We are a university team entering a contest for robots that run a convenience store.
We need a shelf-stocking robot: a mecanum base with a cobot arm, able to move rice balls from a delivery crate to a shelf.

1. We need one robot, middle-priced for its kind.
2. The crate is 690 x 441 x 136 mm outside, 629 x 380 mm inside, with a 12 mm floor. It holds six rows, 98 mm apart. A row is nine upright rice balls, each 80 wide, 75 high, 35 mm thick and 110 g.
3. It must move a whole row to the shelf within 45 s and not drop it if power fails.
4. The shelf board is 900 mm wide and is drawn out up to 200 mm over the robot's rear edge. Its underside is at least 485 mm above the floor, its top 500 to 550 mm. Rows must go anywhere across 700 mm, with their far end 150 mm beyond the robot's rear edge.
5. The arm must hold 4.4 kg, in items up to 60 mm wide, 0.8 m from its shoulder. Our other tools need an ISO 9409-1-50-4-M6 face.
6. With everything drawn in it must fit 1.15 x 1.15 m of floor and 1.75 m of height, and weigh at most 90 kg without the crate.
7. It runs indoors on a level, hard floor, at 0.75 m/s along the shelf. It must not tip with the loaded arm stretched out in any direction, even without a crate.
8. Supply is one 100 V, 10 A outlet; equipment on the mains is rated 875 W.
9. An emergency stop must be in reach from left and right, 0.7 to 1.1 m up.
10. Our students must be able to open, repair and reprogram every axis with hand tools.
11. The maker is a small workshop for one-off machines. It can't pay for moulds or dies for one robot, and two people assemble it.

**Design reasoning**

## Two jobs, two machines

The brief holds two different tasks. A row weighs 9 x 0.11 = 0.99 kg, is 315 mm long and stands in the crate with only 98 - 80 = 18 mm to the next row. It needs straight, level travel. Single items need reach and six axes, with 4.4 kg at 0.8 m.

I put a three-axis gantry in a cage over the crate, and the arm on top. Below, x runs along the shelf, y towards it, with zero at the cage's middle.

| Choice | Taken | Alternative | Why it loses |
|---|---|---|---|
| Moving a row | Gantry | Arm with a row gripper | It needs a tool change, and the arm leans under load while the blades must enter 18 mm gaps |
| Lift | Tr8 x 2 screw | Rack and pinion | It runs back without current, so it needs a brake |
| Bridge drive | A pinion at each end | One pinion | 50 N at one end acts 0.49 m from the middle: 25 N m twists the single block on each rail |
| Shoulder reducer | Size 25, 87 N m | Size 20, 52 N m | The shoulder is asked for about 85 N m |
| Arm links | Milled aluminium boxes | Castings | Moulds for one robot |

A closed, bought arm fails need 10, so the arm is built from bought reducers, motors, bearings and brakes.

## Fitting round the crate and under the board

The cage is 1000 x 1000 mm, from z = 375 to 910. Its rear posts leave 960 mm for the 900 mm board. The shelf guides end at z = 479, below the board's underside at 485. The base, 770 x 635 mm, runs in under the board.

The mast ends at z = 571: 20 mm above the crate's rim and 21 above the highest board. The Z motor's top is at 940, so the arm's beams stand on 41 mm stubs with their underside at 951. Beams laid straight on the cage would be in its way.

## Wheels that roll along the shelf

The axles point at the shelf. The 152 mm wheels turn at 110 rpm: pi x 0.152 x 110 / 60 = 0.88 m/s. Four motors of 2.7 N m push with 4 x 2.7 / 0.076 = 142 N.

Each axle overhangs two 6902 bearings, 19 mm apart. With half of an 89 kg loaded robot on one wheel, and a roller touching at its outer end, 16 mm past the wheel's middle, the outer bearing takes 437 x 79.5 / 19 = 1.83 kN, against about 2.2 kN static. With the loaded arm stretched out over that wheel the margin is thinner still, and is to be tested. It ends at 2.2 x 19 / 79.5 = 0.53 kN on the wheel, 60 % of the weight. That corner may take more: its worst load has to be worked out, and the bearings set further apart if it does.

The wheels run from a 24 V battery. Stalled, they take 4 x 7 A x 24 V = 670 W, which the outlet can't give beside 875 W.

## Gantry and row gripper

- **X:** two NEMA 17 steppers on 12 mm radius pinions give 2 x 0.3 / 0.012 = 50 N. That accelerates even 15 kg at 2 m/s2 with 20 N left for friction. Travel is 770 mm.
- **Y:** one stepper gives 25 N over 690 mm. The row's far end reaches y = 715, 215 mm past the cage.
- **Z:** 0.15 N m on a 2 mm lead at 30 % gives 2 pi x 0.15 x 0.3 / 0.002 = 141 N at 25 mm/s. Travel is 200 mm, and the screw locks itself.
- **Jaws:** two angle blades slide their lips under the rice balls' round corners. A worm gear motor of 0.8 N m holds them shut without current.

A cycle needs up to 654 mm of lift travel, 26 s, and two cross moves of 2.6 s: about 31 s plus ramps.

## What each arm joint is asked

From shoulder to grip point the arm stretches 289.5 + 351.2 + 247.0 = 888 mm. The load alone asks 4.4 x 9.81 x 0.888 = 38 N m; the links bring J2 to an estimated 85.5. Motor torque below is through 100 to 1 at 70 %.

| Joint | Asked, N m (estimate) | Motor | Reducer | Brake |
|---|---|---|---|---|
| J1 | no weight | 87.5 | 52 | 60 |
| J2 | 85.5 | 87.5 | 87 | 100 |
| J3 | 46.3 | 87.5 | 52 | 60 |
| J4 to J6 | 13.2 at most | 29.4 | 31 | 30 |

The wrist's 50 mm motor would fail at J3: 29.4 against 46.3. Crossed roller bearings carry each output. Their hollow middles pass two 2.5 mm2 cores and the bus pair through 8 mm tubes, from drive board to drive board.

The hand's 2 N m motor shares about 160 N between two fingers. At a friction of 0.6, 2 x 80 x 0.6 = 96 N holds a 43 N load. The fingers open 67 mm.

J2's moment reaches the cage through two 40 x 40 profiles, 90 mm apart: 85.5 / 0.09 = 950 N up on one and down on the other. At J2's 107 N m peak, with the arm's weight, a beam sees about 70 MPa. The profile yields at 170 MPa or more, but its fatigue strength is near 70 too, so the load reversals have to be counted. Stiffness is not enough. By bending alone, 950 N moves each beam 3 mm, a lean of 6 / 90 = 3.8 degrees. Their stiffness in twist reduces the lean, by an amount to be measured; unless it takes away most of it, the beams must be deeper.

## Materials and making, for one robot

| Pieces | Material | Process and what it asks |
|---|---|---|
| Frame, cage, beams | 6063-T6 slotted profile | Sawn, cross-drilled; square ends, heads sunk into slots |
| Tray, plates, levers, hand base | 6061-T6 | Laser-cut flat; threads and fits drilled after |
| Wheel plates | S355, zinc plated | Laser-cut, fifteen tabs bent 45 degrees |
| Joint housings, shields, hubs | 6061-T6 | Turned; fits on common axes |
| Link frames | 6061-T6 | Milled, mostly in two set-ups (the cross tube is turned); open channels, and boxes with screwed lids |
| Link shells | PA12 | Sintered, painted; carry no load |
| Brackets, gantry pinions, camera housings | PETG | Printed; thick sections round screws |
| Jaw gears, hand pinion | Brass C360 | Turned, reamed, hobbed |
| Racks | Acetal | Sawn, teeth cut |
| Decks | Plywood | Sawn, drilled |

Rails, steppers, gear motors, supplies, safety relay and contactors are bought.

## Leads that move

One drag chain feeds the bridge and a second the mast. The gripper's lead hangs in a free loop. The lower deck draws out 190 mm with the laptop plugged in, so its leads have slack.

## Building and opening it

Base frame first, then tray, wheels, decks and cage; next gantry, beams and arm. Each joint module is built aside, located by a pilot and a dowel, and held by M3 screws from behind. The shells come off with M3 screws to reach the plugs of J2 to J6; J1's are reached by lifting the foot off its plate.

## Check against the brief

1. One robot: met. Price: not costed; the parts list has to be priced against robots of its kind.
2. Crate and rows: the gantry reaches all six (x = -138 to 352; it covers -374 to 396). Opened 4.5 degrees, the blades pass the rows with about 1 mm on each side, less the crate's play of 0.5 mm to the left and 1 mm to the right; to be tested. If they touch, the lips must be narrower.
3. Row in 45 s: about 31 s plus ramps, to be timed. Power failure: screw and worm both lock; to be tested.
4. Board: met; 770 mm across, 215 mm beyond the cage.
5. Arm: 888 mm of stretch, 67 mm opening and the ISO face are met. The load isn't shown yet: J2's lifting margin at full stretch is only about 2 %, on estimated masses, so that pose is for short times; to be tested warm. The masses have to be worked out, and J2 needs a larger motor and reducer if they come out higher.
6. Floor plan met: 1.00 x 1.03 m, including the bridge's cable loop. Height met: about 1.56 m folded. Mass: budget 70 kg, a piece count nearer 77; to be weighed.
7. Speed: 0.88 m/s by the motors' rating, to be tested. Tipping is weakest to the front, where the wheels stand at y = -276: an estimated 180 N m holds the robot down, against 85.5 and J2's 107 N m peak. A base 100 mm shallower would leave 118 N m, which the peak nearly uses up. About 7 kg of wheels, drives and frame stand further forward too, so the depth gains (70 - 7) x 9.81 x 0.1 = 62 N m. The controller keeps the tool to 1 m/s, and drives at the shelf only with the arm still, at 0.5 m/s2 or less. To be tested. An emergency stop brakes harder: 4 x 5 / 0.076 = 263 N, over 3 m/s2, where the 94 N m left to the front allow 1.9 (each 0.5 adds 25 N m). The wheel drivers' stop ramp must be set below that.
8. Outlet: supplies total 350 + 25 + 500 = 875 W, as rated. With losses, at 87 % efficiency, all at full load take 8.75 / 0.87 = 10.1 A, over the outlet's 10 A. The control must keep arm and gantry from full load together; to be tested. The wheels' battery has a charging socket, but its charger isn't part of the robot or of this sum, so it charges while the robot rests.
9. Stops: met, one at each side, 0.96 m up.
10. Repair: missed so far. Every joint module unscrews with hand tools and has its own drive board to reprogram. Inside it an encoder ring is bonded behind the board and bearings are pressed, so deeper repairs need heat and a press. The ring must be clamped with a screw instead, so that the board comes out with hand tools; room for its hub has to be worked out. A question to the team: may the pressed bearings and the bonded motor, brake disc and wave generator go to a workshop, or do you want spare modules?
11. Workshop: met; no moulds or dies. The heaviest piece, the tray, weighs 4 kg, so two people can assemble it.

Other trade-offs: the wheels have no suspension, so a poor floor unloads one of them. The joints have no torque sensors, so the arm doesn't feel a person it hits. Safety laser scanners on the base, wired into the safety relay, must stop it before anyone is within reach; their fields and price have to be worked out.

## What is to be done next

The model that follows has none of these changes yet.

1. Choose the scanners and test the stop. This holds up the release.
2. Redraw the encoder ring's hub, and get the team's answer on the bonded and pressed parts. Need 10 isn't met without both, so they also hold up the release.
3. Before release, settle the beams, wheel bearings, J2, stop ramp and mains current.

design.py (build123d, millimetres) builds the pieces and their assembly, and ends with product, the parts list, where each made piece names the folder of its shop programs. Its other words: bodies: what moves as one, the first standing still; joins: how the copies of a body hold; joints: a tree, each at 0 in the pose drawn; stops: copies that meet at the end of a range; couples: gears, screws, belts and cables; rolls: how it runs on the floor; cables: drawn only; order: each copy with the way it comes from, and how far; show: about six seconds of the product at work; along: threaded on before the wire is fixed; bends: pressed aside as the other moves; yearly: how many are made in a year; spec: the ratings, loads, sizes and flows of such a product; drives: what moves each axis; tools: tool points with their payload. Part 1 of 6:

FILE: design.py
"""Shelf-stocking robot: a mecanum base, a cage with a three-axis gantry and a nine-item gripper, and a six-axis arm on top."""
import functools
import math
from contextlib import contextmanager

from build123d import *


# Directions
UP, DOWN, RIGHT, LEFT, BACK, FRONT = Vector(0, 0, 1), Vector(0, 0, -1), Vector(1, 0, 0), Vector(-1, 0, 0), Vector(0, 1, 0), Vector(0, -1, 0)
BOTH = (-1, 1)

# Metric screws: pitch, clearance hole, counterbore, head diameter, head height, key
PITCH = {2: 0.4, 2.5: 0.45, 3: 0.5, 4: 0.7, 5: 0.8, 6: 1.0}
CLEAR = {2.5: 2.9, 3: 3.4, 4: 4.5, 5: 5.5, 6: 6.6}
COUNTERBORE = {3: 6.5, 4: 8, 5: 10}
CAP_HEAD = {2: (3.8, 2, 1.5), 3: (5.5, 3, 2.5), 4: (7, 4, 3), 5: (8.5, 5, 4), 6: (10, 6, 5)}
BUTTON_HEAD = {3: (5.7, 1.65, 2), 4: (7.6, 2.2, 2.5), 5: (9.5, 2.75, 3)}
PILOT, STIFF_PILOT = 2.2, 2.45  # for the 2.9 tapping screws: in wood and nylon, and in PETG
PRESS = 0.01  # M7: a bearing's seat is so much smaller than its outer ring
EDGE_BREAK = 0.3  # on the cut edges of plates and the sawn ends of profiles that a hand meets
DOWEL_FIT = 0.02  # a dowel's hole is so much smaller where it is pressed in, and so much larger in the mating piece

# Slotted profile, series 20, slot 6
CELL, SLOT_W, LIP, CAVITY_W, CAVITY_D, SLOT_D, SLOT_FLOOR, CORE_D = 20, 6.2, 1.8, 11, 3.4, 6, 5.8, 4.2
END_TAP, BRACKET_L, BRACKET_HOLE = 16, 28, 18

# Base
BASE_W, BASE_FRONT, BASE_REAR = 770, -235, 400  # the rear runs in under the shelf's drawn-out board
BASE_LOW, BASE_MID, BASE_TOP = 25, 175, 375
BASE_YS = (BASE_FRONT + 10, BASE_REAR - 10)
BASE_POST_X = BASE_W / 2 - CELL
SIDE_RAIL_Z = 55
BEARER_X, BEARER_FRONT = 335, -235
CROSS_YS, CROSS_Z = (-180, 230), 405
CRATE_BEARER_XS = (-150, 350)
TRAY_W, TRAY_T, TRAY_CORNER, TRAY_SCREW_X = 460, 5, 3, 215
DECK_ARM_X, DECK_FRONT = 262, -487
DECK_LEFT, DECK_RIGHT, DECK_REAR, DECK_T = -275, 333, -240, 9
DECK_Z = BASE_TOP + CELL + DECK_T
DECK_SCREW_YS = (-462, -255)
DECK_TIES, TIE_GROOVE = ((-217, 0), (-83, 60), (15, 0), (164, 60), (196, 0)), (8, 1.5)  # the ties round the deck's rail: x and length of the tail
DRAWER_ARM_X, DRAWER_FRONT, DRAWER_Z = 300, -400, BASE_MID + 50
SLIDE_L, SLIDE_H, SLIDE_TRAVEL, SLIDE_SCREWS, SHELF_SCREWS = 300, 35, 190, (30, 250), (85, 215)  # travel and screws
SHELF_W, SHELF_D, SHELF_T, SHELF_Z, SHELF_SCREW_X = 548, 255, 6, DRAWER_Z + 2, 262

# Cage
CAGE, CAGE_LOW, CAGE_TOP = 1000, 375, 910
CAGE_X = CAGE / 2 - CELL / 2
POST_YS, LOWER_RAIL_L = (-455, -40, 455), 950
CHAIN_BAR_Y, CHAIN_BAR_Z = -465, 665
STUB_H, ARM_BEAM_YS = 41, (-85, 5)
ARM_BEAM_TOP = CAGE_TOP + STUB_H + 2 * CELL
ARM_PLATE_W, ARM_PLATE_D, ARM_PLATE_T, ARM_PLATE_SCREW_X, WASHER_T = 186, 130, 8, 82, 1
BEAM_TIE_XS = (-290, 372)
CAMERA_W, CAMERA_H, CAMERA_D, CAMERA_WALL, CAMERA_HOLES, LENS_D = 50, 46, 22, 2.5, 28, 16
FRONT_CAMERA_X, SIDE_CAMERA_X, CAMERA_TAB_SCREW = -123, 494, 14
GUIDE_Y, CRATE_STOP_Z = 300, 522
CRATE_L, CRATE_W, CRATE_H, CRATE_FLOOR, CRATE_AT = 690, 441, 136, 12, (107, -40, CROSS_Z + 10)
RICE_W, RICE_H, RICE_T, RICE_R = 80, 75, 35, 14
RICE_ROW_XS, RICE_ROW_Y, FREE_ROW_X = (-124, 50, 155), -45, 276
CRATE_FOOT, LOCATOR_PLAY, LOCATOR_SCREW, LOCATOR_H = (649, 400), 0.5, 14.5, 12

# Mecanum wheels
WHEEL_R, WHEEL_X, WHEEL_OUT = 76, 280, 41
ROLLERS, ROLLER_PITCH_R, ROLLER_R, ROLLER_END_R, ROLLER_L, ROLLER_PLAY = 15, 67, 9, 7.1, 46, 0.2
PLATE_T, PLATE_GAP, PLATE_R, TAB_R, SPOKE_BACK, BEND_R = 2, 46, 58, 5.5, (-6, 2.5), 2
SLEEVE_D = 6  # the rollers run on sleeves, through which their screws clamp the two plates together
HUB_D, HUB_PCD, HUB_BORE, CAP_D, CAP_FLANGE, CAP_H = 57, 44, 30, 80, 3, 12
TAB_HOLE, PLATE_BORE = 4.2, HUB_BORE + 0.2
AXLE_D, AXLE_FLANGE = 15, 8
WHEEL_MOUNT_W, WHEEL_MOUNT_T, WHEEL_MOUNT_SCREW_X = 76, 5, 28
WHEEL_HOUSING_D, WHEEL_HOUSING_L, WHEEL_HOUSING_PCD, WHEEL_BEARING = 60, 45, 52, (15, 28, 7)
WHEEL_BEARING_ZS, AXLE_SET_Z, GEARMOTOR_PCD = (0, 19), 36, 32

# Gantry
MODULE, PINION_TEETH, PINION_SHIFT, BACKLASH, RACK_W, RACK_PITCH_H = 2, 12, 0.3, 0.3, 14, 8
PINION_R = MODULE * PINION_TEETH / 2
PINION_UP = RACK_PITCH_H + PINION_R + PINION_SHIFT * MODULE
TOOTH, GEAR_HUB_D, INSERT_AT = math.pi * MODULE, 18, 8.5
X_RACK_SCREWS, Y_RACK_SCREWS = (-78, -39, 0, 39, 78), (-67, -34, 0, 34, 67)  # in tooth gaps
Y_RACK_L = 860
BRIDGE_X, BRIDGE_Z = 57, 812
X_RANGE, Y_RANGE, Z_RANGE = (-420, 350), (-5, 685), (-192.5, 7.5)
X_RAIL_SCREWS, Y_RAIL_SCREWS, Z_RAIL_SCREWS = (-480, -300, -120, 120, 300, 480), (-450, -300, -150, 0, 150, 300, 450), (-112.5, -62.5, 12.5, 62.5)
Y_RAIL_L, Y_RAIL_Z, Z_RAIL_L, Z_RAIL_MID = 920, BRIDGE_Z - 10, 245, 716.5
STEPPER, STEPPER_HOLES, STEPPER_BOSS = 42.3, 31, 22  # NEMA 17
X_MOTOR_FACE, X_MOUNT_W, X_MOUNT_T, X_MOUNT_SCREWS = 473, 50, 5, (454, 443)
MAST_X, MAST_YS, MAST_LOW, MAST_TOP = 21, (-430, -330), 591, 896
MAST_MID = sum(MAST_YS) / 2
Y_PLATE_T, Y_PLATE_SCREW_ZS = 3, (775, 875)
LEAD_X, LEAD_L, LEAD, Z_PLATE_T, Z_BLOCK_Z = -13.5, 320, 2, 4, 809
NUT_BLOCK_W, NUT_BLOCK_D, NUT_BLOCK_LOW, NUT_BLOCK_TOP, NUT_PCD, SCREW_BEARING = 22, 30, 790, 826, 16, (8, 16, 5)
Z_ARM_T, SCREW_FOOT_YS, CABLE_BOX_Y, Y_BLOCK_APART, STOP_T, STOP_SCREW = 5, (-413, -402), -388, 46, 5, -25
SWITCH_AT, SWITCH_HOLES, SWITCH_T, LEVER_FREE = (-8.7, 3), ((0, -4.75), (0, 4.75)), 6.4, 13.6  # it trips 12 +- 0.8 from its holes, 2.5 or more before the stop, and may be pressed to 8.3
RAIL_20 = dict(w=20, h=17.5, pitch=60, screw=5, sink=8.5, top=30, gap=4.6, block_w=44, block_l=78, body=52, holes=(36, 32), tap=5, deep=6)
RAIL_12 = dict(w=12, h=8, pitch=25, screw=3, sink=4.5, top=13, gap=3, block_w=27, block_l=45, body=45, holes=(20, 20), tap=3, deep=3.5)

# Nine-item gripper
ROW_X, ROW_FRONT, ROW_COUNT = 46, -285, 9
ROW_LOW = CRATE_AT[2] + CRATE_FLOOR - Z_RANGE[0]  # at the bottom of its stroke the row stands on the crate's floor
ROW_REAR = ROW_FRONT + ROW_COUNT * RICE_T
SPINE_Z, SPINE_YS, SPINE_SCREW_YS = 742, (ROW_FRONT - 10, ROW_REAR + 10), (-280, -230)
JAW_SHAFT_D, JAW_SHAFT_X, JAW_SHAFT_Z, JAW_PLATE_T, LEVER_T = 6, 15, 715, 5, 6
BLADE, BLADE_T, BLADE_UP, BLADE_END, BLADE_SCREW_Z, JAW_OPEN = 15, 1.5, 1, 2, 8, 10  # an angle that goes down between the rows of a full crate; its lip slides in under the goods' round corners without lifting them
JAW_GEAR_MODULE, JAW_GEAR_TEETH, JAW_GEAR_W, JAW_GEAR_PLAY, JAW_HUB_D, JAW_HUB_L = 1.5, 20, 5, 0.15, 16, 8.5
JAW_FLAT, JAW_FLAT_L, LEVER_SCREW_ANGLE, JAW_PLAY, JAW_GEAR_OUT = 2.4, 6, 60, 0.2, 14
JAW_MOTOR_RISE, JAW_MOTOR_SCREWS = 25, ((-9, -9), (9, -9), (-9, 24), (9, 24))
JAW_MOTOR_AT = (-JAW_SHAFT_X * (1 + 2 * math.cos(math.radians(JAW_MOTOR_RISE))), 2 * JAW_SHAFT_X * math.sin(math.radians(JAW_MOTOR_RISE)))
BLADE_TIP = RICE_W / 2 - RICE_R + math.sqrt(RICE_R ** 2 - (RICE_R - BLADE_UP - BLADE_T) ** 2)
LEVER_FOOT = (BLADE_TIP + BLADE - BLADE_T - JAW_SHAFT_X, ROW_LOW + BLADE_UP + BLADE_T - JAW_SHAFT_Z)  # the corner that stands in the blade's angle
LEVER_W, LEVER_KNEE_Z = 6, -64
BLADE_YS = (SPINE_YS[0] + JAW_PLAY, SPINE_YS[1] - JAW_PLAY)

# Arm
ARM_AT = (-3, sum(ARM_BEAM_YS) / 2, ARM_BEAM_TOP + ARM_PLATE_T)
SHOULDER_H, UPPER_ARM, ELBOW_OFFSET, FOREARM_OFFSET, FOREARM, WRIST_OFFSET, FLANGE_OUT = 267, 284.5, 53.5, 77.5, 342.5, 76, 97
POSE = {"J1": 0, "J2": -58, "J3": -13, "J4": 0, "J5": 71, "J6": 90}
LIMITS = {"J1": (-360, 360), "J2": (-118, 120), "J3": (-225, 11), "J4": (-360, 360), "J5": (-97, 180), "J6": (-360, 360)}
J1_FACE, J2_FACE, J3_FACE, J4_FACE, J5_FACE, J6_FACE = 155, -88, -79, 151, -50, 66  # the output faces, along each axis
FOOT_D, FOOT_T, FOOT_PCD, FOOT_WALL, SOCKET_Z, SOCKET_FACE, SOCKETS = 126, 7, 110, 3, 24, 52, ((253, 20), (287, 12))  # sockets: angle, thread
SOCKET_PLATE_ANGLE, SOCKET_BOSS_H, SOCKET_FLARE = 70, 1.8, 4  # the bosses have a flared root
LINK_T, WALL, LINER_T = 10, 2.5, 2.5
SEAM = 0.1  # each link's skin is two sintered halves that close over its frame
KNUCKLE_2, KNUCKLE_3, KNUCKLE_5 = 101, 56, -36  # where each side cover ends, along its link
FRAME_WALL, HUB_T, LID_T, LID_BOSS, POCKET_R, PILOT_H, PILOT_PLAY, LEAD_WAY = 3, 6, 3, 10, 6, 2, 0.04, 10
SIDE_ARMS = {2: (35, 35, 24), 3: (33, 31, 20), 5: (27, 27, 20)}  # radius at the hub and at the knuckle, and depth with the lid
SIDE_LID_SCREWS = {2: ((-90, -45, 45, 90), (-90, -45, 45, 90), (1 / 3, 2 / 3)), 3: ((-90, -30, 30, 90), (-54, 36), (0.3, 0.7)), 5: ((-90, 0, 90), (-25, 65), (0.3, 0.7))}  # angles round hub and knuckle, places along the sides
SHOULDER_HALF, SHOULDER_TOE, SHOULDER_CHEEK, SHOULDER_BACK, SHOULDER_WINDOW_Z = 32, -26, (-6, 4.5, -42), (35, 35.5, 26), -66  # cheek: front, thickness, top; back: x, radius, half width
CROSS_TUBE_D, CROSS_TUBE_BORE, CROSS_TUBE_PCD, CROSS_TUBE_END, CROSS_TUBE_SHELL_X = 60, 42, 51, -6, -50
ARM_BOX_END, ARM_BOX_R, ARM_BOX_X, ARM_BOX_LOW, ARM_STEP_Z = (22, 200), 25, 20, KNUCKLE_2 + 31, 195
ELBOW_BACK = (36, (28, 218), 20, 34)  # x, its lower end and radius, and its radius round the joint
ELBOW_WEB_R = 36  # where the web from the box runs into the joint's seat
CROSS_HALF, CROSS_CHEEK_T, CROSS_SCREW_Y, CROSS_GROOVE, CROSS_SHELL_X = 26, 6, 15, (14, 7), -58
FOREARM_HALF, FOREARM_BOX_ZS, FOREARM_BOX_T, FOREARM_TAIL, FOREARM_WINDOW_Z, FOREARM_FOOT_HALF = 23, (-117, -34), 19, -148, -100, 21
FOREARM_BEND = ((-22, -180), (-14, -165), (6, -147), (34, -134), (44, -121))  # the foot's upper edge, as x and z
LAP_Y, LAP_ZS = 14, (-141, -127)

# Joint modules: depths from the output face, the same in all sizes, but the shoulder's longer reducer sets its motor back, and the longer motor sets back shield, brake and board
RACE_AT, RACE_END, CUP_BOSS_T, SPLINE_END, WALL_END, WINDING_ROOM, MOUTH_WALL = 4, 13, 4, 43, 52, 1, 6.3
SHIELD_AT, SHIELD_END, BRAKE_END, BOARD_AT, BOARD_T, MODULE_L, BAND_AT, BAND_SCREW_AT, SHELL_SCREW_AT = 77, 84, 94, 98, 1.6, 105, 4.5, 25, 88
SPIGOT_D, TUBE_D, TUBE_BORE, SHAFT_D, SHAFT_BORE, SHAFT_END_D, JOINT_BEARING = 18, 10, 8, 17, 11.5, 16, (17, 26, 5)
BRAKE_D, BRAKE_PCD, LEAD_HOLE, ENCODER_D, ENCODER_GAP = 48, 41, (21, 95, 6), 30, 1.3  # the motor's leads pass at that radius and angle, in a hole of that size
BOARD_D, BOARD_HOLE, BOARD_TURN, PLUG_R, ENCODER_R = 49.5, 12, 30, 20, 11.2
IN_PLUGS, OUT_PLUGS, MOTOR_PLUG, BRAKE_PLUG = (12, 66, 116), (28, 50, 142), (-19.5, 5), 180  # angles on the board of plus, minus and bus; the motor's y and pitch
HEAT_PAD, HEAT_PAD_R, HEAT_PAD_ANGLES = (6, 15, 4.25), 19.5, (4, 56, 270)  # under the board's fuse, ground plugs and bridges, outside the encoder ring
MOTOR_70 = dict(stator=70, stack=18, winding=5, gap=51, rotor=40, ledge=1, motor_nm=1.25)  # stock frameless motors with their all-day torque; ledge: the housing's shoulder under the stack
MOTOR_50 = dict(stator=50, stack=14, winding=4.5, gap=35, rotor=26, ledge=1.5, motor_nm=0.42)
SHOULDER = dict(word="Shoulder", size=25, back=5, length=MODULE_L, skin=94, band=44, case=88.5, spline=85, spline_w=10, pcd=75, cup=63.5, cup_l=24, boss=40, boss_bore=20, boss_pcd=30, boss_screws=8, ring=58, out=5, out_pcd=44,
                out_angles=tuple(22.5 + 45 * k for k in range(8)), motor=86, rear_pcd=79, rear_screws=8, way=52, rated=87, peak=204, brake_nm=1, **MOTOR_70)
LARGE = dict(word="Large", size=20, back=0, length=97, skin=94, band=44, case=78, spline=70, spline_w=7.5, pcd=62, cup=51, cup_l=21.3, boss=32, boss_bore=16, boss_pcd=24, boss_screws=8, ring=48, out=5, out_pcd=34,
             out_angles=(45, 90, 135, 225, 270, 315), motor=84, rear_pcd=77.7, rear_screws=12, way=52, rated=52, peak=107, brake_nm=0.6, **MOTOR_70)
SMALL = dict(word="Small", size=17, back=0, length=MODULE_L, skin=74, band=36, case=68, spline=60, spline_w=6.5, pcd=54, cup=43, cup_l=21.4, boss=27.2, boss_bore=12, boss_pcd=19, boss_screws=6, ring=42, out=4, out_pcd=30,
             out_angles=(45, 135, 225, 315), motor=64, rear_pcd=57.7, rear_screws=8, way=47, rated=31, peak=70, brake_nm=0.3, **MOTOR_50)
PEAKS = {"J1": 82, "J2": 107, "J3": 82, "J4": 54, "J5": 54, "J6": 54}  # N m, by each drive's current limit
RATIO, JOINT_SPEED, BOND = 100, 180, 0.04  # BOND: the play of a bonded seat
TRUNK, TRUNK_R = ((2.7, "red"), (2.7, "black"), (2.2, "yellow")), 1.6  # two loose torsion cores of 2.5 mm2 and the bus pair, so far from their middle

# The links' skins, section by section: x and z of one side, x and z of the other, y of the middle, half the thickness, fullness (2 is an ellipse)
SKIN_1 = ((-47, -116, 47, -116, 0, 47, 2), (-47, -105, 47.3, -99, 0, 47, 2), (-43.5, -89, 48.5, -76, 0, 45, 2.05), (-34, -74, 50, -48, 0, 41, 2.2), (-26, -62, 51.5, -20, 0, 41, 2.4),
          (-22.5, -54, 53, 10, 0, 45, 2.4), (-23, -49.5, 49, 36, 0, 47, 2.4), (-26, -47.5, 30, 47, 0, 47, 2.25), (-31, -47, 0, 47, 0, 47, 2.05), (-35, -47, -25, 47, 0, 47, 2), (-39, -47, -39, 47, 0, 47, 2))
SKIN_2 = ((-85, 148, -85, 54, 0, 47, 2), (-72, 148, -55, 54, 0, 47, 2), (-58, 148, -15, 54, 0, 45.5, 2.1), (-49, 149, 20, 56, 0, 43.5, 2.2), (-45, 152, 38, 72, 0, 43, 2.3), (-43.5, 157, 41, 105, 1, 43.5, 2.3),
          (-43.5, 166, 43, 145, 4, 44, 2.1), (-42, 182, 48, 178, 12, 43, 2.15), (-33, 203, 56, 212, 24, 41, 2.3), (-21, 221, 63, 245, 36, 40, 2.4), (-15, 231, 67, 278, 46.5, 42.5, 2.15),
          (-15.5, 235.5, 64, 308, 53, 47, 2.3), (-18.5, 237.3, 45, 329, 53.5, 47, 2.3), (-22.5, 237.5, 14, 331.5, 53.5, 47, 2.05), (-26, 237.5, -13, 331.5, 53.5, 47, 2), (-30, 237.5, -30, 331.5, 53.5, 47, 2))
SKIN_3 = tuple((*row[:4], -FOREARM_OFFSET, *row[4:]) for row in (
    (-76, 97, -76, 15, 41, 2), (-65, 97, -49, 15, 41, 2.05), (-53, 97, -15, 15, 41, 2.15), (-44, 97.5, 20, 16, 41, 2.35), (-39.5, 99.5, 41, 28, 41, 2.7), (-37.5, 102.5, 45, 58, 40, 2.4), (-37, 106, 40, 88, 38, 2.05), (-37, 110, 37, 110, 37, 2)))
SKIN_4 = ((-37, -195.5, 37, -195.5, 0, 37, 2), (-36.5, -184, 39, -186, 0, 37, 2), (-29, -164, 49, -175, 0, 36, 2.2), (-8, -146, 66, -160, 0, 35, 2.5), (20, -134, 80, -140, 0, 33, 2.7), (37, -121, 86, -114, 0, 32, 2.8),
          (41.5, -100, 88, -85, 0, 32, 2.8), (41.5, -72, 89, -50, 0, 33, 2.8), (41.5, -50, 89, -15, 0, 36, 2.8), (41, -41, 89, 14, 0, 37, 3), (38, -37.5, 79, 35, 0, 37, 2.8), (31, -37, 52, 37.3, 0, 37, 2.3),
          (12, -37, 18, 37, 0, 37, 2), (-9, -37, -9, 37, 0, 37, 2))
SKIN_5 = tuple((*row[:4], -WRIST_OFFSET, *row[4:]) for row in (
    (-47, 1, -47, -73, 37, 2), (-43, 1, -20, -73, 37, 2.15), (-39.5, 2.5, 15, -72, 37, 2.6), (-37.6, 5.5, 35, -59, 37, 2.9), (-37, 10, 38.5, -30, 37, 2.4), (-37, 17, 37.2, 1, 37, 2.05), (-37, 25, 37, 25, 37, 2)))
COVER_DEPTH = {2: 33, 3: 28, 5: 28}

# Two-finger gripper
HAND_D, HAND_W, HAND_CORNER, HAND_ADAPTER_T, HAND_BASE_AT, HAND_FACE, HAND_SCREWS, HAND_MOTOR_PCD, HAND_SHAFT_D = 70, 92, 8, 8, 74, 80, (54, 18), 28, 8
HAND_RAIL_L, HAND_RAIL_AT, HAND_RAIL_SCREWS, HAND_BLOCK_X, HAND_PINION_TEETH = 85, (0, 27.5), (-37.5, -12.5, 12.5, 37.5), 16.5, 24  # miniature rail 12, with its long carriage
CARRIER_XS, CARRIER_T, FINGER_T, FINGER_TIP, FINGER_SCREW_YS, PAD_T = (-10, 39.5), 8, 8, 148, (20, 28), 6
FINGER_STOP_D, FINGER_STOP_H = 6, 5
FINGER_TRAVEL, HAND_STOP = CARRIER_XS[1] - PAD_T, (HAND_BLOCK_X + (RAIL_12["body"] + FINGER_STOP_D) / 2, HAND_RAIL_AT[1] - 10)
TOOL_PCD, TOOL_FACE_D, TOOL_RECESS_D = 50, 63, 31.5  # ISO 9409-1-50-4-M6

# Electrics: where each unit stands, and its screws
SUPPLY_AT, SUPPLY_SCREWS = (-165, -287), ((-70, 0), (70, 0))
LOGIC_SUPPLY_AT, LOGIC_SUPPLY_SCREWS = (-235, -334), ((-5, 0), (25, 0))
RELAY_AT, RELAY_SCREWS = (-228, -416), ((0, -28), (0, 28))
CONVERTER_AT, CONVERTER_SCREWS = (-108, -360), ((-32, 0), (32, 0))
DRIVER_XS, DRIVER_Y, DRIVER_SCREWS = (55, 103, 151), -305, ((0, -43), (0, 43))
CONTROLLER_AT, CONTROLLER_SCREWS = (114, -440), ((-20, 40), (20, 40))
STOP_BOARD_AT, STOP_BOARD_SIZE, STOP_BOARD_SCREWS = (194, -388), (54, 48), (46, 40)
FILTER_AT, HUB_X = (50, -415), -410
STOP_BUTTON_X, STOP_BUTTON_SCREWS = 442, ((-40, 0), (-56, 0))  # one at each end of the rear arm beam, its head flush with the cage's side
SAFETY_RELAY_AT, SAFETY_RELAY_SCREWS, CONTACTOR_XS, CONTACTOR_Y, CONTACTOR_SCREWS = (-110, 130), ((0, -57), (0, 57)), (70, 0), 130, ((0, -32), (0, 32))
ISOLATOR_Y, ISOLATOR_SCREWS = 150, ((-53, 0), (53, 0))
CLIPS, CLIP_T, MAINS_D = ((8, (-243, -372), 90), (8, (-40, -253), 0), (5, (224, -253), 180)), 1.2, 8.4  # size, place and turn on the deck
EARTH_Y, EARTH_T = -300, (0.6, 0.8)  # the frame's earth screw, and its washer and terminal
PANEL_X, PANEL_W, PANEL_H, PANEL_T, PANEL_SCREWS = -83, 180, 86, 3, ((-81, 19), (81, 19))
METERS, BUTTONS, TOGGLE = (((-47, 64), (42, 22)), ((-47, 27), (52, 30))), ((6, 67), (6, 26), (47, 45), (70, 45)), (26, 43)
PANEL_HOLES = (166, 70)
BATTERY_AT, BATTERY_SIZE, BATTERY_TIE_XS = (-13, -72), (187, 77, 98), (-62, 58)
CONTROL_BOX_AT, CONTROL_BOX_SCREWS = (0, 310), ((-150, 0), (150, 0))
WHEEL_DRIVER_XS, WHEEL_DRIVER_Y, WHEEL_DRIVER_SCREWS = (-175, 160), -50, ((0, -42), (0, 42))
CHAIN_XS, CHAIN_H, BAR_TIE_X = (-110, 250), 18, 355  # with its loop the X chain is 790 long
Y_CHAIN_X, Y_CHAIN_TOP, LOWER_RUN_YS, UPPER_RUN_YS = 102, 867, (-390, 10), (-390, -330)
TROUGH_W, TROUGH_T, TROUGH_YS, TROUGH_SCREW_YS, CHAIN_BRACKET_T, CHAIN_BRACKET_ZS = 50, 2, (-450, 40), (-430, -205, 20), 8, (857, 877)


# ---------------------------------------------------------------- features
MACHINED, MILLED = [], []  # the holes, and the steps and pockets, of the piece that was built last


def facing(x, y, z, normal=UP, across=None):
    """A plane at a point. Holes go into it, against its normal; across is its x."""
    return Plane((x, y, z), x_dir=across or (BACK if abs(normal.X) > 0.9 else RIGHT), z_dir=normal)


def ring_of(pcd, count, start=0):
    return [(pcd / 2 * math.cos(math.radians(start + 360 * k / count)), pcd / 2 * math.sin(math.radians(start + 360 * k / count))) for k in range(count)]


def square_of(w, h=None):
    return [(i * w / 2, j * (h or w) / 2) for i in BOTH for j in BOTH]


def spots(plane, points):
    return [plane.location * Pos(*point) for point in points]


def rim(r, z, angle):
    """The plane that touches a cylinder about z at that height and angle."""
    out = Vector(1, 0, 0).rotate(Axis.Z, angle)
    return Plane(out * r + UP * z, x_dir=UP, z_dir=out)


def post(plane, d, h, points=((0, 0),), mode=Mode.ADD):
    """Round bosses standing on a plane; a negative height goes into it."""
    with Locations(*spots(plane, points)):
        Cylinder(d / 2, abs(h), align=(Align.CENTER, Align.CENTER, Align.MIN if h > 0 else Align.MAX), mode=mode)


def pocket(plane, d, depth, points=((0, 0),)):
    post(plane, d, -depth, points, Mode.SUBTRACT)


def block(xs, ys, zs, mode=Mode.ADD):
    """A block between two x, two y and two z."""
    with Locations((sum(xs) / 2, sum(ys) / 2, sum(zs) / 2)):
        Box(*(abs(b - a) for a, b in (xs, ys, zs)), mode=mode)


def window(xs, ys, zs):
    block(xs, ys, zs, Mode.SUBTRACT)


def drilled(plane, d, depth, points=((0, 0),), **more):
    pocket(plane, more.get("ream", d), depth, points)
    MACHINED.extend(dict(at=spot.position, along=-plane.z_dir, d=d, depth=depth, **more) for spot in spots(plane, points))


def tapped(plane, m, depth, points=((0, 0),), through=False):
    """Metric threads at their major diameter; a blind one has three pitches of core hole below it."""
    pocket(plane, m, depth, points)
    drilled(plane, round(m - PITCH[m], 2), depth + (0 if through else 3 * PITCH[m]), points, tap=m, tap_depth=depth, through=through)


def counterbored(plane, m, depth, sink, points=((0, 0),)):
    drilled(plane, COUNTERBORE[m], sink, points, flat=True)
    drilled(plane, CLEAR[m], depth, points, through=True)


def countersunk(plane, m, depth, points=((0, 0),)):
    """For ISO 10642 heads of 2.24 d."""
    with Locations(*spots(plane, points)):
        Cone(0.01, 1.12 * m, 1.12 * m - 0.01, align=(Align.CENTER, Align.CENTER, Align.MAX), mode=Mode.SUBTRACT)
    drilled(plane, CLEAR[m], depth, points, through=True, countersink=round(2.24 * m, 2))


def outline(points, r=0):
    """A polygon, its corners rounded."""
    with BuildSketch() as sketch:
        with BuildLine():
            Polyline(*points, close=True)
        make_face()
        if r:
            fillet(sketch.vertices(), r)
    return sketch.sketch if sketch.sketch.faces()[0].normal_at().Z > 0 else outline(points[::-1], r)


def egg(a, ra, b, rb):
    """Two circles and their common tangents."""
    a, b = Vector(*a), Vector(*b)
    along, lean = (b - a).normalized(), math.degrees(math.acos((ra - rb) / (b - a).length))
    left, right = along.rotate(Axis.Z, lean), along.rotate(Axis.Z, -lean)
    with BuildSketch() as sketch:
        with BuildLine():
            Line(a + right * ra, b + right * rb)
            ThreePointArc(b + right * rb, b + along * rb, b + left * rb)
            Line(b + left * rb, a + left * ra)
            ThreePointArc(a + left * ra, a - along * ra, a + right * ra)
        make_face()
    return sketch.sketch


def slab(plane, sketch, thickness, mode=Mode.ADD):
    extrude(plane * sketch, amount=thickness, dir=plane.z_dir, mode=mode)


def disc(d, points=((0, 0),)):
    with BuildSketch() as sketch:
        with Locations(*points):
            Circle(d / 2)
    return sketch.sketch


def panel(us, vs, r=0):
    """A rectangle between two u and two v."""
    return outline([(us[0], vs[0]), (us[1], vs[0]), (us[1], vs[1]), (us[0], vs[1])], r)


def rounded(shape, r):
    """Its outside corners rounded, as a cutter leaves a pocket; with a negative radius its inside ones."""
    with BuildSketch() as sketch:
        add(shape)
        offset(amount=-r)
        offset(amount=r)
    return sketch.sketch


def layer(plane, sketch, top, bottom, mode=Mode.ADD):
    """All that the mill leaves standing between two heights over a plane; the cutter comes from the top's side."""
    slab(plane.offset(top), sketch, bottom - top, mode)
    MILLED.append(dict(faces=(plane.offset(bottom) * sketch).faces(), up=plane.z_dir * math.copysign(1, top - bottom), depth=abs(top - bottom), stands=mode is Mode.ADD))


def milled(plane, sketch, top, bottom):
    layer(plane, sketch, top, bottom, Mode.SUBTRACT)


def turned(section):
    """A round body about z from its half section: (diameter, z), and a third number for a chamfer at that corner."""
    corners = [Vector(d / 2, z) for d, z, *_ in section]
    points = []
    for k, (corner, row) in enumerate(zip(corners, section)):
        points += [corner + (corners[j % len(corners)] - corner).normalized() * row[2] for j in (k - 1, k + 1)] if len(row) > 2 else [corner]
    revolve(Plane.XZ * outline(points), Axis.Z)


def sleeve(outer, inner, z0, z1):
    turned([(inner, z0), (outer, z0), (outer, z1), (inner, z1)])


def spur_gear(module, teeth, shift=0.0, backlash=0.0):
    """Involute teeth of 20 degrees, the first on +x."""
    pitch, angle = module * teeth / 2, math.radians(20)
    base, tip, root = pitch * math.cos(angle), pitch + module * (1 + shift), pitch - module * (1.25 - shift)
    involute = lambda a: math.tan(a) - a
    half = lambda r: (math.pi * module / 2 + 2 * shift * module * math.tan(angle) - backlash) / (2 * pitch) + involute(angle) - involute(math.acos(min(base / r, 1)))
    polar = lambda r, a: (r * math.cos(a), r * math.sin(a))
    radii = [base + (tip - base) * k / 4 for k in range(5)]
    with BuildSketch() as gear:
        with BuildLine():
            for k in range(teeth):
                mid, step = 2 * math.pi * k / teeth, 2 * math.pi / teeth
                for side in BOTH:
                    Line(polar(root, mid + side * half(base)), polar(base, mid + side * half(base)))
                    Spline(*[polar(r, mid + side * half(r)) for r in radii])
                Line(polar(tip, mid - half(tip)), polar(tip, mid + half(tip)))
                Line(polar(root, mid + half(base)), polar(root, mid + step - half(base)))
        make_face()
    return gear.sketch


# ---------------------------------------------------------------- standard parts
def hex_socket(plane, key, depth):
    with BuildSketch() as socket:
        RegularPolygon(key / 2, 6, major_radius=False)
    slab(plane, socket.sketch, -depth, Mode.SUBTRACT)


def make_cap_screw(m, length):  # ISO 4762
    head, high, key = CAP_HEAD[m]
    with BuildPart() as screw:
        turned([(0, -length), (m, -length), (m, 0), (head, 0), (head, high), (0, high)])
        hex_socket(facing(0, 0, high), key, 0.55 * high)
    return screw.part


def make_button_screw(m, length):  # ISO 7380
    head, high, key = BUTTON_HEAD[m]
    with BuildPart() as screw:
        turned([(0, -length), (m, -length), (m, 0), (head, 0), (head, 0.25 * high), (1.4 * key, high), (0, high)])
        hex_socket(facing(0, 0, high), key, 0.6 * high)
    return screw.part


def make_countersunk_screw(m, length):  # ISO 10642
    with BuildPart() as screw:
        turned([(0, -length), (m, -length), (m, -0.62 * m), (2.24 * m, 0), (0, 0)])
        hex_socket(Plane.XY, BUTTON_HEAD[m][2], 0.4 * m)
    return screw.part


def make_set_screw(m, length):  # ISO 4026
    with BuildPart() as screw:
        turned([(0, -length), (m, -length, 0.12 * m), (m, 0), (0, 0)])
        hex_socket(Plane.XY, m / 2, 0.4 * length)
    return screw.part


def make_tapping_screw(d, length):
    with BuildPart() as screw:
        turned([(0, -length), (0.2 * d, -length), (d, 0.8 * d - length), (d, 0), (1.9 * d, 0), (1.9 * d, 0.48 * d), (1.25 * d, 0.83 * d), (0, 0.83 * d)])
        for x, y in ((0.5 * d, 0.12 * d), (0.12 * d, 0.5 * d)):
            window((-x, x), (-y, y), (0.4 * d, d))
    return screw.part


def make_lock_nut():  # ISO 10511 M4
    with BuildPart() as nut:
        with BuildSketch():
            RegularPolygon(3.5, 6, major_radius=False)
        extrude(amount=3.2)
        post(Plane.XY, 6.4, 5)
        Hole(2)
    return nut.part


def make_hammer_nut(m):
    with BuildPart() as nut:
        turned([(m, 0), (10, 0), (10, -1.7), (7.4, -3.1), (m, -3.1)])
        Box(5.8, 12, 8, mode=Mode.INTERSECT)
    return nut.part


def make_insert():  # M3 x 4
    with BuildPart() as insert:
        sleeve(4, 3, -4, 0)
    return insert.part


def make_washer():  # ISO 7089 M5
    with BuildPart() as washer:
        sleeve(10, 5.3, 0, WASHER_T)
    return washer.part


def make_dowel(d, length):  # ISO 2338
    with BuildPart() as pin:
        turned([(0, 0), (d, 0, 0.1 * d), (d, length, 0.1 * d), (0, length)])
    return pin.part


def make_bearing_ring(bore, outside, width, outer):
    split_d = bore + 0.32 * (outside - bore)
    with BuildPart() as ring:
        sleeve(*((outside, split_d + 0.2) if outer else (split_d, bore)), 0, width)
    return ring.part


# ---------------------------------------------------------------- frame
def profile_section(w, h):
    """Outline and voids of a slotted profile, as points."""
    half_slot = [(SLOT_W / 2, 0), (SLOT_W / 2, LIP), (CAVITY_W / 2, LIP), (CAVITY_W / 2, CAVITY_D), (SLOT_FLOOR / 2, SLOT_D)]
    slot = [(-u, v) for u, v in half_slot] + half_slot[::-1]
    middles = lambda size: [CELL * k - (size - CELL) / 2 for k in range(size // CELL)]
    edge = []
    for (c, s), wide, out in zip(((1, 0), (0, 1), (-1, 0), (0, -1)), (w, h, w, h), (h, w, h, w)):
        side = [(1 - wide / 2, 0), *((m + u, v) for m in middles(wide) for u, v in slot), (wide / 2 - 1, 0)]
        edge += [(c * u - s * (v - out / 2), s * u + c * (v - out / 2)) for u, v in side]
    if w == h:
        quarter = [(18.2, 2.7), (16.2, 2.7), (12.9, 6), (6, 6), (6, 12.9), (2.7, 16.2), (2.7, 18.2)] * (w > CELL)
    else:
        quarter = [(6, 2.9), (2.7, 6.2), (2.7, 8.2)] if w > h else [(8.2, 2.7), (6.2, 2.7), (2.9, 6)]
    upper = quarter + [(-u, v) for u, v in quarter[::-1]]
    return edge, upper + [(u, -v) for u, v in upper[::-1]], [(u, v) for u in middles(w) for v in middles(h)]


def profile(axis, w, h, start, end, taps=(0, 0)):
    """A length of profile along an axis; taps: M5 in the cores at its start and at its end."""
    plane = {"X": Plane.YZ, "Y": Plane.ZX, "Z": Plane.XY}[axis]
    edge, void, cores = profile_section(w, h)
    section = outline(edge) - outline(void) if void else outline(edge)
    slab(plane.offset(start), section, end - start)
    pocket(plane.offset(end), CORE_D, end - start, cores)
    for tap, face in zip(taps, (-plane.offset(start), plane.offset(end))):
        if tap:
            tapped(face, 5, END_TAP, cores)


def cross_hole(x, y, z, normal, through=CELL, sink=SLOT_D, both=False):
    """For an M5 screw that sinks into a slot at that point; both: counterbored from either side."""
    counterbored(facing(x, y, z, normal), 5, through, sink)
    if both:
        drilled(facing(*(Vector(x, y, z) - normal * through), -normal), COUNTERBORE[5], sink, flat=True)


BASE_RAIL_END = BASE_W / 2 - 2 * CELL
BASE_RAIL_ZS = (BASE_LOW + 10, BASE_MID - 10, BASE_MID + 10)
CAGE_INSIDE = CAGE / 2 - CELL
POST_SCREW_YS = [y + 10 * k for y in POST_YS for k in BOTH]


def make_base_post():
    with BuildPart() as piece:
        profile("Z", 40, 20, BASE_LOW, BASE_TOP - CELL, (0, 1))
        for z in BASE_RAIL_ZS:
            cross_hole(20, 0, z, RIGHT, 40)
        cross_hole(10, 10, SIDE_RAIL_Z, BACK, both=True)
    return piece.part


def make_base_low_rail():
    with BuildPart() as piece:
        profile("X", 20, 20, -BASE_RAIL_END, BASE_RAIL_END, (1, 1))
    return piece.part


def make_base_middle_rail():
    with BuildPart() as piece:
        profile("X", 20, 40, -BASE_RAIL_END, BASE_RAIL_END, (1, 1))
    return piece.part


def make_base_top_rail():
    with BuildPart() as piece:
        profile("X", 20, 20, -BASE_W / 2, BASE_W / 2)
        for x in (side * BASE_POST_X + 10 * k for side in BOTH for k in BOTH):
            cross_hole(x, 0, 10, UP)
    return piece.part


def make_base_side_rail():
    with BuildPart() as piece:
        profile("Y", 20, 20, BASE_FRONT + CELL, BASE_REAR - CELL, (1, 1))
    return piece.part


def make_top_bearer():
    with BuildPart() as piece:
        profile("Y", 20, 20, BEARER_FRONT, BASE_REAR)
        for y in BASE_YS:
            cross_hole(0, y, 10, UP, sink=7)
    return piece.part


def make_deck_arm():
    with BuildPart() as piece:
        profile("Y", 20, 20, DECK_FRONT, BASE_REAR)
        for y in BASE_YS:
            cross_hole(0, y, 10, UP, sink=7)
        cross_hole(10, DECK_FRONT + 10, 0, RIGHT, both=True)
    return piece.part


def make_deck_rail():
    with BuildPart() as piece:
        profile("X", 20, 20, 10 - DECK_ARM_X, DECK_ARM_X - 10, (1, 1))
    return piece.part


def make_drawer_arm():
    with BuildPart() as piece:
        profile("Y", 40, 20, DRAWER_FRONT, BASE_REAR)
        for y in BASE_YS:
            cross_hole(0, y, 20, UP, 40, sink=10)
    return piece.part


def make_cross_member():
    with BuildPart() as piece:
        profile("X", 20, 20, -CAGE_INSIDE, CAGE_INSIDE, (1, 1))
        for x in (-BEARER_X, -DECK_ARM_X, DECK_ARM_X, BEARER_X):
            cross_hole(x, 0, 10, UP, sink=7)
        for x in CRATE_BEARER_XS:
            cross_hole(x, 10, 0, BACK, both=True)
    return piece.part


def make_crate_bearer():
    with BuildPart() as piece:
        profile("Y", 20, 20, CROSS_YS[0] + 10, CROSS_YS[1] - 10, (1, 1))
    return piece.part


def make_lower_side_rail():
    with BuildPart() as piece:
        profile("Y", 40, 20, -LOWER_RAIL_L / 2, LOWER_RAIL_L / 2)
        for y in POST_SCREW_YS:
            cross_hole(0, y, -20, DOWN, 40)
        for y in CROSS_YS:
            cross_hole(10, y, 10, RIGHT, both=True)
    return piece.part


def make_cage_post():
    with BuildPart() as piece:
        profile("Z", 20, 40, CAGE_LOW + 40, CAGE_TOP - 40, (1, 1))
    return piece.part


def make_front_post():
    with BuildPart() as piece:
        profile("Z", 20, 40, CAGE_LOW + 40, CAGE_TOP - 40, (1, 1))
        cross_hole(10, CHAIN_BAR_Y - POST_YS[0], CHAIN_BAR_Z, RIGHT, both=True)
    return piece.part


def make_upper_side_rail():
    with BuildPart() as piece:
        profile("Y", 40, 20, -CAGE_INSIDE, CAGE_INSIDE, (1, 1))
        for y in POST_SCREW_YS:
            cross_hole(0, y, 20, UP, 40)
    return piece.part


def make_top_beam():
    with BuildPart() as piece:
        profile("X", 20, 40, -CAGE / 2, CAGE / 2)
        for x, z in square_of(2 * CAGE_X, CELL):
            cross_hole(x, -10, z, FRONT)
    return piece.part


def make_chain_bar():
    with BuildPart() as piece:
        profile("X", 20, 20, -CAGE_INSIDE, CAGE_INSIDE, (1, 1))
    return piece.part


def make_beam_stub():
    with BuildPart() as piece:
        profile("Z", 20, 40, 0, STUB_H)
        drilled(facing(0, 0, STUB_H), CLEAR[5], STUB_H, ((0, -10), (0, 10)), through=True)
    return piece.part


def make_arm_beam():
    with BuildPart() as piece:
        profile("X", 40, 40, -CAGE / 2, CAGE / 2)
        for x, y in square_of(2 * CAGE_X, CELL):
            cross_hole(x, y, 20, UP, 40)
    return piece.part


def make_corner_bracket():
    with BuildPart() as bracket:
        slab(Plane.XY.offset(-9), outline([(0, 0), (BRACKET_L, 0), (BRACKET_L, 3), (3, BRACKET_L), (0, BRACKET_L)]), 18)
        window((3, 30), (3, 30), (-6.5, 6.5))
        pocket(facing(BRACKET_HOLE, 3, 0, BACK), CLEAR[5], 3)
        pocket(facing(3, BRACKET_HOLE, 0, RIGHT), CLEAR[5], 3)
    return bracket.part


def shifted(at, points):
    return [(at[0] + x, at[1] + y) for x, y in points]


DECK_SCREWS = [(side * DECK_ARM_X, y) for side in BOTH for y in DECK_SCREW_YS]
DECK_PILOTS = [*shifted(RELAY_AT, RELAY_SCREWS), *shifted(CONVERTER_AT, CONVERTER_SCREWS), *(p for x in DRIVER_XS for p in shifted((x, DRIVER_Y), DRIVER_SCREWS)),
               *shifted(CONTROLLER_AT, CONTROLLER_SCREWS), *shifted(STOP_BOARD_AT, square_of(*STOP_BOARD_SCREWS)), *shifted((PANEL_X, DECK_FRONT), PANEL_SCREWS)]
TRAY_SCREWS = [(side * TRAY_SCREW_X, y) for side in BOTH for y in BASE_YS]

TRAY_UNITS = (("Arm control box", CONTROL_BOX_AT, CONTROL_BOX_SCREWS), ("Safety relay", SAFETY_RELAY_AT, SAFETY_RELAY_SCREWS), *(("Wheel contactor", (x, CONTACTOR_Y), CONTACTOR_SCREWS) for x in CONTACTOR_XS),
              *(("Wheel driver", (x, WHEEL_DRIVER_Y), WHEEL_DRIVER_SCREWS) for x in WHEEL_DRIVER_XS))
ARM_PLATE_SCREWS = [(side * ARM_PLATE_SCREW_X, y - ARM_AT[1] + k * CELL / 2) for side in BOTH for y in ARM_BEAM_YS for k in BOTH]
SHELF_SPOTS = [(side * SHELF_SCREW_X, y) for side in BOTH for y in SHELF_SCREWS]


def clip_screw(d):
    return d / 2 + 8


def make_upper_deck():
    with BuildPart() as deck:
        block((DECK_LEFT, DECK_RIGHT), (DECK_FRONT, DECK_REAR), (-DECK_T, 0))
        for x, _ in DECK_TIES:
            milled(Plane.XY, panel((x - TIE_GROOVE[0] / 2, x + TIE_GROOVE[0] / 2), (DECK_FRONT - 6, DECK_FRONT + CELL + 6), 3.5), -DECK_T, TIE_GROOVE[1] - DECK_T)
        drilled(Plane.XY, CLEAR[5], DECK_T, DECK_SCREWS, through=True)
        drilled(Plane.XY, CLEAR[4], DECK_T, shifted(SUPPLY_AT, SUPPLY_SCREWS) + shifted(LOGIC_SUPPLY_AT, LOGIC_SUPPLY_SCREWS), through=True)
        drilled(Plane.XY, PILOT, DECK_T, DECK_PILOTS, through=True)
        drilled(Plane.XY, CLEAR[4], DECK_T, [shifted(at, ring_of(2 * clip_screw(d), 1, turn))[0] for d, at, turn in CLIPS], through=True)
    return deck.part


def make_lower_deck():
    with BuildPart() as deck:
        block((-SHELF_W / 2, SHELF_W / 2), (0, SHELF_D), (0, SHELF_T))
        drilled(facing(0, 0, SHELF_T), CLEAR[4], SHELF_T, SHELF_SPOTS, through=True)
    return deck.part


def make_base_tray():
    with BuildPart() as tray:
        slab(Plane.XY, panel((-TRAY_W / 2, TRAY_W / 2), (BASE_FRONT, BASE_REAR), TRAY_CORNER), -TRAY_T)
        pocket(Plane.XY, CLEAR[5], TRAY_T, TRAY_SCREWS)
        for x in BATTERY_TIE_XS:
            for side in BOTH:  # the strap's slots, in front of the battery and behind it
                y = BATTERY_AT[1] + side * BATTERY_SIZE[1] / 2
                window((BATTERY_AT[0] + x - 4, BATTERY_AT[0] + x + 4), (y - side * 0.5, y + side * 5.5), (-TRAY_T, 0))
        tapped(Plane.XY, 4, TRAY_T, [p for _, at, points in TRAY_UNITS for p in shifted(at, points)], through=True)
    return tray.part


def make_drawer_slide_channel():
    with BuildPart() as channel:
        block((-12, 0), (0, SLIDE_L), (-SLIDE_H / 2, SLIDE_H / 2))
        window((-10.5, -1.2), (0, SLIDE_L - 3), (-11, 11))
        window((-12, -10), (0, SLIDE_L - 3), (-8, 8))
        for side in BOTH:  # the pull-out stops
            block((-4.3, -1.2), (SLIDE_L - 12 - SLIDE_TRAVEL, SLIDE_L - 8 - SLIDE_TRAVEL), (side * 6, side * 11))
        pocket(facing(0, 0, 0, RIGHT), CLEAR[5], 1.2, [(y, 0) for y in SLIDE_SCREWS])
    return channel.part


def make_drawer_slide_runner():
    with BuildPart() as runner:
        block((-10.4, -4.5), (0, SLIDE_L - 3), (-10.9, 10.9))
        for side in BOTH:
            block((-4.5, -1.3), (SLIDE_L - 8, SLIDE_L - 3), (side * 6, side * 10))
        for y in SHELF_SCREWS:
            block((-38, -10.4), (y - 12, y + 12), (-2, 2))
        pocket(facing(0, 0, 2), 4, 4, [(SHELF_SCREW_X - DRAWER_ARM_X + 10, y) for y in SHELF_SCREWS])
        pocket(facing(0, 0, 0, RIGHT), 10.5, 12, [(y, 0) for y in SLIDE_SCREWS])
    return runner.part


def make_arm_plate():
    with BuildPart() as plate:
        with BuildSketch():
            RectangleRounded(ARM_PLATE_W, ARM_PLATE_D, 3)
        extrude(amount=-ARM_PLATE_T)
        drilled(Plane.XY, CLEAR[5], ARM_PLATE_T, ARM_PLATE_SCREWS, through=True)
        tapped(Plane.XY, 5, ARM_PLATE_T, ring_of(FOOT_PCD, 5, 90), through=True)
    return plate.part


BEAM_TIE_SCREWS = [(0, y - ARM_AT[1] + side * 10) for y, side in zip(ARM_BEAM_YS, (1, -1))]


def make_beam_tie():
    with BuildPart() as tie:
        with BuildSketch():
            RectangleRounded(32, 104, 2)
        extrude(amount=10)
        counterbored(facing(0, 0, 10), 5, 10, 5, BEAM_TIE_SCREWS)
    return tie.part


def camera_box():
    """Open at the back; the lens looks along -y from y = 0, the floor is z = 0."""
    block((-CAMERA_W / 2, CAMERA_W / 2), (0, CAMERA_D), (0, CAMERA_H))
    window((CAMERA_WALL - CAMERA_W / 2, CAMERA_W / 2 - CAMERA_WALL), (CAMERA_WALL, CAMERA_D), (CAMERA_WALL, CAMERA_H - CAMERA_WALL))
    post(facing(0, CAMERA_WALL, CAMERA_H / 2, BACK), 6.5, 8, CAMERA_SCREWS)
    pocket(facing(0, CAMERA_WALL + 8, CAMERA_H / 2, BACK), STIFF_PILOT, CAMERA_WALL + 8, square_of(CAMERA_HOLES))
    pocket(facing(0, CAMERA_WALL, CAMERA_H / 2, BACK), LENS_D + 0.6, CAMERA_WALL)


CAMERA_SCREWS = square_of(CAMERA_HOLES)[::3]


def make_front_camera_housing():
    with BuildPart() as housing:
        camera_box()
        block((-CAMERA_W / 2 + 3, CAMERA_W / 2 - 3), (CAMERA_D - 5, CAMERA_D), (-16, 0))
        pocket(facing(0, CAMERA_D - 5, -8, FRONT), CLEAR[5], 5, [(side * CAMERA_TAB_SCREW, 0) for side in BOTH])
    return housing.part


def make_side_camera_housing():
    with BuildPart() as housing:
        camera_box()
        block((-18, 18), (CAMERA_D - 1, CAMERA_D + 16), (0, 3))
        pocket(facing(0, CAMERA_D + 8, 3), CLEAR[5], 3, [(side * 10, 0) for side in BOTH])
    return housing.part


def make_camera():
    with BuildPart() as camera:
        block((-19, 19), (-19, 19), (-1.6, 0))
        post(Plane.XY, LENS_D, 14)
        pocket(facing(0, 0, 14), 9, 1.5)
        block((-5, 5), (-17, -11), (-6, -1.6))
        pocket(Plane.XY, 3.1, 1.6, square_of(CAMERA_HOLES))
    return camera.part


def make_shelf_guide():
    with BuildPart() as guide:
        slab(Plane.XZ.offset(-8), outline([(0, -10), (22, -10), (118, 48), (118, 74), (32, 74), (0, 30)]), 16)
        block((0, 5), (-24, 24), (-10, 10))
        pocket(facing(5, 0, 0, RIGHT), CLEAR[5], 5, [(side * 16, 0) for side in BOTH])
    return guide.part


def make_crate_stop():
    with BuildPart() as stop:
        block((0, CAGE_INSIDE - CRATE_AT[0] - CRATE_L / 2 - 1), (-20, 20), (-22, 22))
        counterbored(facing(30, 0, 0, RIGHT), 5, 30, 25, [(side * 10, 0) for side in BOTH])
    return stop.part


def make_crate_locator(rise, floor):
    """Its face is x = 0, and a ramp leads the crate's foot down to it; rise: from what it stands on up to the crate."""
    top = rise + LOCATOR_H
    with BuildPart() as locator:
        slab(Plane.XZ.offset(-9), outline([(0, 0), (0, rise + 4), (5, top), (LOCATOR_SCREW + 8, top), (LOCATOR_SCREW + 8, 0)]), 18)
        counterbored(facing(LOCATOR_SCREW, 0, top), 5, top, top - floor)
    return locator.part


DECK_LOCATOR, RAIL_LOCATOR = (CRATE_AT[2] - DECK_Z, 6), (0, 7)


def make_crate():
    """The contest's container: 629 x 380 x 124 inside, ribbed outside."""
    body_l, body_w = 635, 386
    with BuildPart() as crate:
        with BuildSketch():
            RectangleRounded(body_l, body_w, 18)
        extrude(amount=CRATE_H)
        for z, t, out in ((CRATE_H - 4, 4, 1), (CRATE_H - 26, 3, 1), (CRATE_H - 50, 3, 0.6), (0, 4, 0.25)):
            with BuildSketch(Plane.XY.offset(z)):
                RectangleRounded(body_l + out * (CRATE_L - body_l), body_w + out * (CRATE_W - body_w), 26)
            extrude(amount=t)
        for x in (-296, -255, -130, 0, 130, 255, 296):
            tall = 0 if abs(x) > 200 else CRATE_H - 50
            for side in BOTH:
                slab(Plane.YZ.offset(x - 1.5), outline([(side * y, z) for y, z in ((body_w / 2 - 1, tall), (body_w / 2 + 6, tall), (CRATE_W / 2 - 1, CRATE_H - 25), (CRATE_W / 2 - 1, CRATE_H - 1), (body_w / 2 - 1, CRATE_H - 1))]), 3)
        for y in (-165, -70, 70, 165):
            for side in BOTH:
                slab(Plane.XZ.offset(y - 1.5), outline([(side * x, z) for x, z in ((body_l / 2 - 1, 0), (body_l / 2 + 6, 0), (CRATE_L / 2 - 1, CRATE_H - 25), (CRATE_L / 2 - 1, CRATE_H - 1), (body_l / 2 - 1, CRATE_H - 1))]), 3)
        with BuildSketch(Plane.XY.offset(CRATE_FLOOR)):
            RectangleRounded(body_l - 6, body_w - 6, 15)
        extrude(amount=CRATE_H, mode=Mode.SUBTRACT)
        with BuildSketch():  # the floor is a grid
            with GridLocations(20, 30, 30, 12):
                Rectangle(11, 19)
        extrude(amount=CRATE_FLOOR, mode=Mode.SUBTRACT)
        for x, y in square_of(500, body_w + 14):  # seats for stacking
            window((x - 20, x + 20), (y - 12, y + 12), (CRATE_H - 2, CRATE_H))
    return crate.part


def make_rice_ball_row():
    """Nine wrapped triangles, face to face."""
    corners = [(RICE_R - RICE_W / 2, RICE_R), (RICE_W / 2 - RICE_R, RICE_R), (0, RICE_H - RICE_R)]
    with BuildPart() as ball:
        with BuildSketch(Plane.XZ):
            Polygon(*corners, align=None)
            offset(amount=RICE_R)
        extrude(amount=RICE_T / 2, both=True)
        chamfer(ball.edges().group_by(Axis.Y)[0] + ball.edges().group_by(Axis.Y)[-1], 4)
    with BuildPart() as row:
        with GridLocations(0, RICE_T, 1, ROW_COUNT):
            add(ball.part)
    return row.part


def cable_tie(w, h, tail=0):
    """Drawn tight round w x h, along x."""
    with BuildPart() as tie:
        block((-2.4, 2.4), (-w / 2 - 1.2, w / 2 + 1.2), (-h / 2 - 1.2, h / 2 + 1.2))
        block((-3.5, 3.5), (-w / 2 - 1.2, 5 - w / 2), (h / 2, h / 2 + 5))
        block((-2.4, 2.4), (-w / 2 - 1.2, -w / 2), (h / 2, h / 2 + 5 + tail))
        window((-4, 4), (-w / 2, w / 2), (-h / 2, h / 2))
    return tie.part


BATTERY_TIE = (BATTERY_SIZE[1], BATTERY_SIZE[2] + TRAY_T)


def make_battery_strap():
    return cable_tie(*BATTERY_TIE)


def make_beam_cable_tie():
    return cable_tie(51, 40)


def make_post_cable_tie():
    return cable_tie(51, 20)


def make_rail_cable_tie():
    return cable_tie(20, 32)


def make_deck_cable_tie(tail):
    return cable_tie(CELL, CELL, tail)


# ---------------------------------------------------------------- wheels: z is the axle and points outward
TAB_AT = ROLLER_L / 2 + ROLLER_PLAY  # along the roller
BEND_AT = TAB_AT * math.sqrt(2) - PLATE_GAP / 2 - BEND_R * math.tan(math.pi / 8)  # where a spoke's bend begins
TAB_L = (PLATE_GAP / 2 - TAB_AT / math.sqrt(2)) * math.sqrt(2) - BEND_R * math.tan(math.pi / 8)  # from the bend to the hole
MOUNT_FACE = WHEEL_MOUNT_T - WHEEL_OUT
HOUSING_END = -WHEEL_OUT - WHEEL_HOUSING_L
WHEEL_MOUNT_SCREWS = [(side * WHEEL_MOUNT_SCREW_X, z - WHEEL_R) for side in BOTH for z in BASE_RAIL_ZS[:2]]


def spoke_outline(hand):
    tip = ROLLER_PITCH_R + TAB_R
    return [(PLATE_R - 4, hand * (SPOKE_BACK[0] - 1.5)), (tip, hand * SPOKE_BACK[1]), (tip, hand * BEND_AT), (PLATE_R - 4, hand * BEND_AT)]


def wheel_plate(hand):
    """Each spoke carries a tab that is bent in by 45 degrees, square to its roller."""
    centre = Vector(ROLLER_PITCH_R - TAB_R, hand * BEND_AT, PLATE_GAP / 2 - BEND_R)
    with BuildPart() as spoke:
        slab(Plane.XY.offset(PLATE_GAP / 2), outline(spoke_outline(hand)), PLATE_T)
        root = Plane(centre + UP * BEND_R, x_dir=RIGHT, z_dir=FRONT) * outline([(0, 0), (2 * TAB_R, 0), (2 * TAB_R, PLATE_T), (0, PLATE_T)])
        revolve(root, Axis(centre, LEFT * hand), 45)
        normal = Vector(0, hand, 1).normalized()
        tab = Plane(Vector(ROLLER_PITCH_R, 0, 0) + normal * TAB_AT, x_dir=Vector(0, hand, -1), z_dir=normal)
        with BuildSketch(tab):
            Circle(TAB_R)
            Rectangle(TAB_L, 2 * TAB_R, align=(Align.MAX, Align.CENTER))
            Circle(TAB_HOLE / 2, mode=Mode.SUBTRACT)
        extrude(amount=PLATE_T)
    with BuildPart() as plate:
        post(facing(0, 0, PLATE_GAP / 2), 2 * PLATE_R, PLATE_T)
        with PolarLocations(0, ROLLERS):
            add(spoke.part)
        top = facing(0, 0, PLATE_GAP / 2 + PLATE_T)
        pocket(top, PLATE_BORE, PLATE_T)
        pocket(top, CLEAR[5], PLATE_T, ring_of(HUB_PCD, 6))
    return plate.part


def make_left_wheel_plate():
    return wheel_plate(-1)


def make_right_wheel_plate():
    return wheel_plate(1)
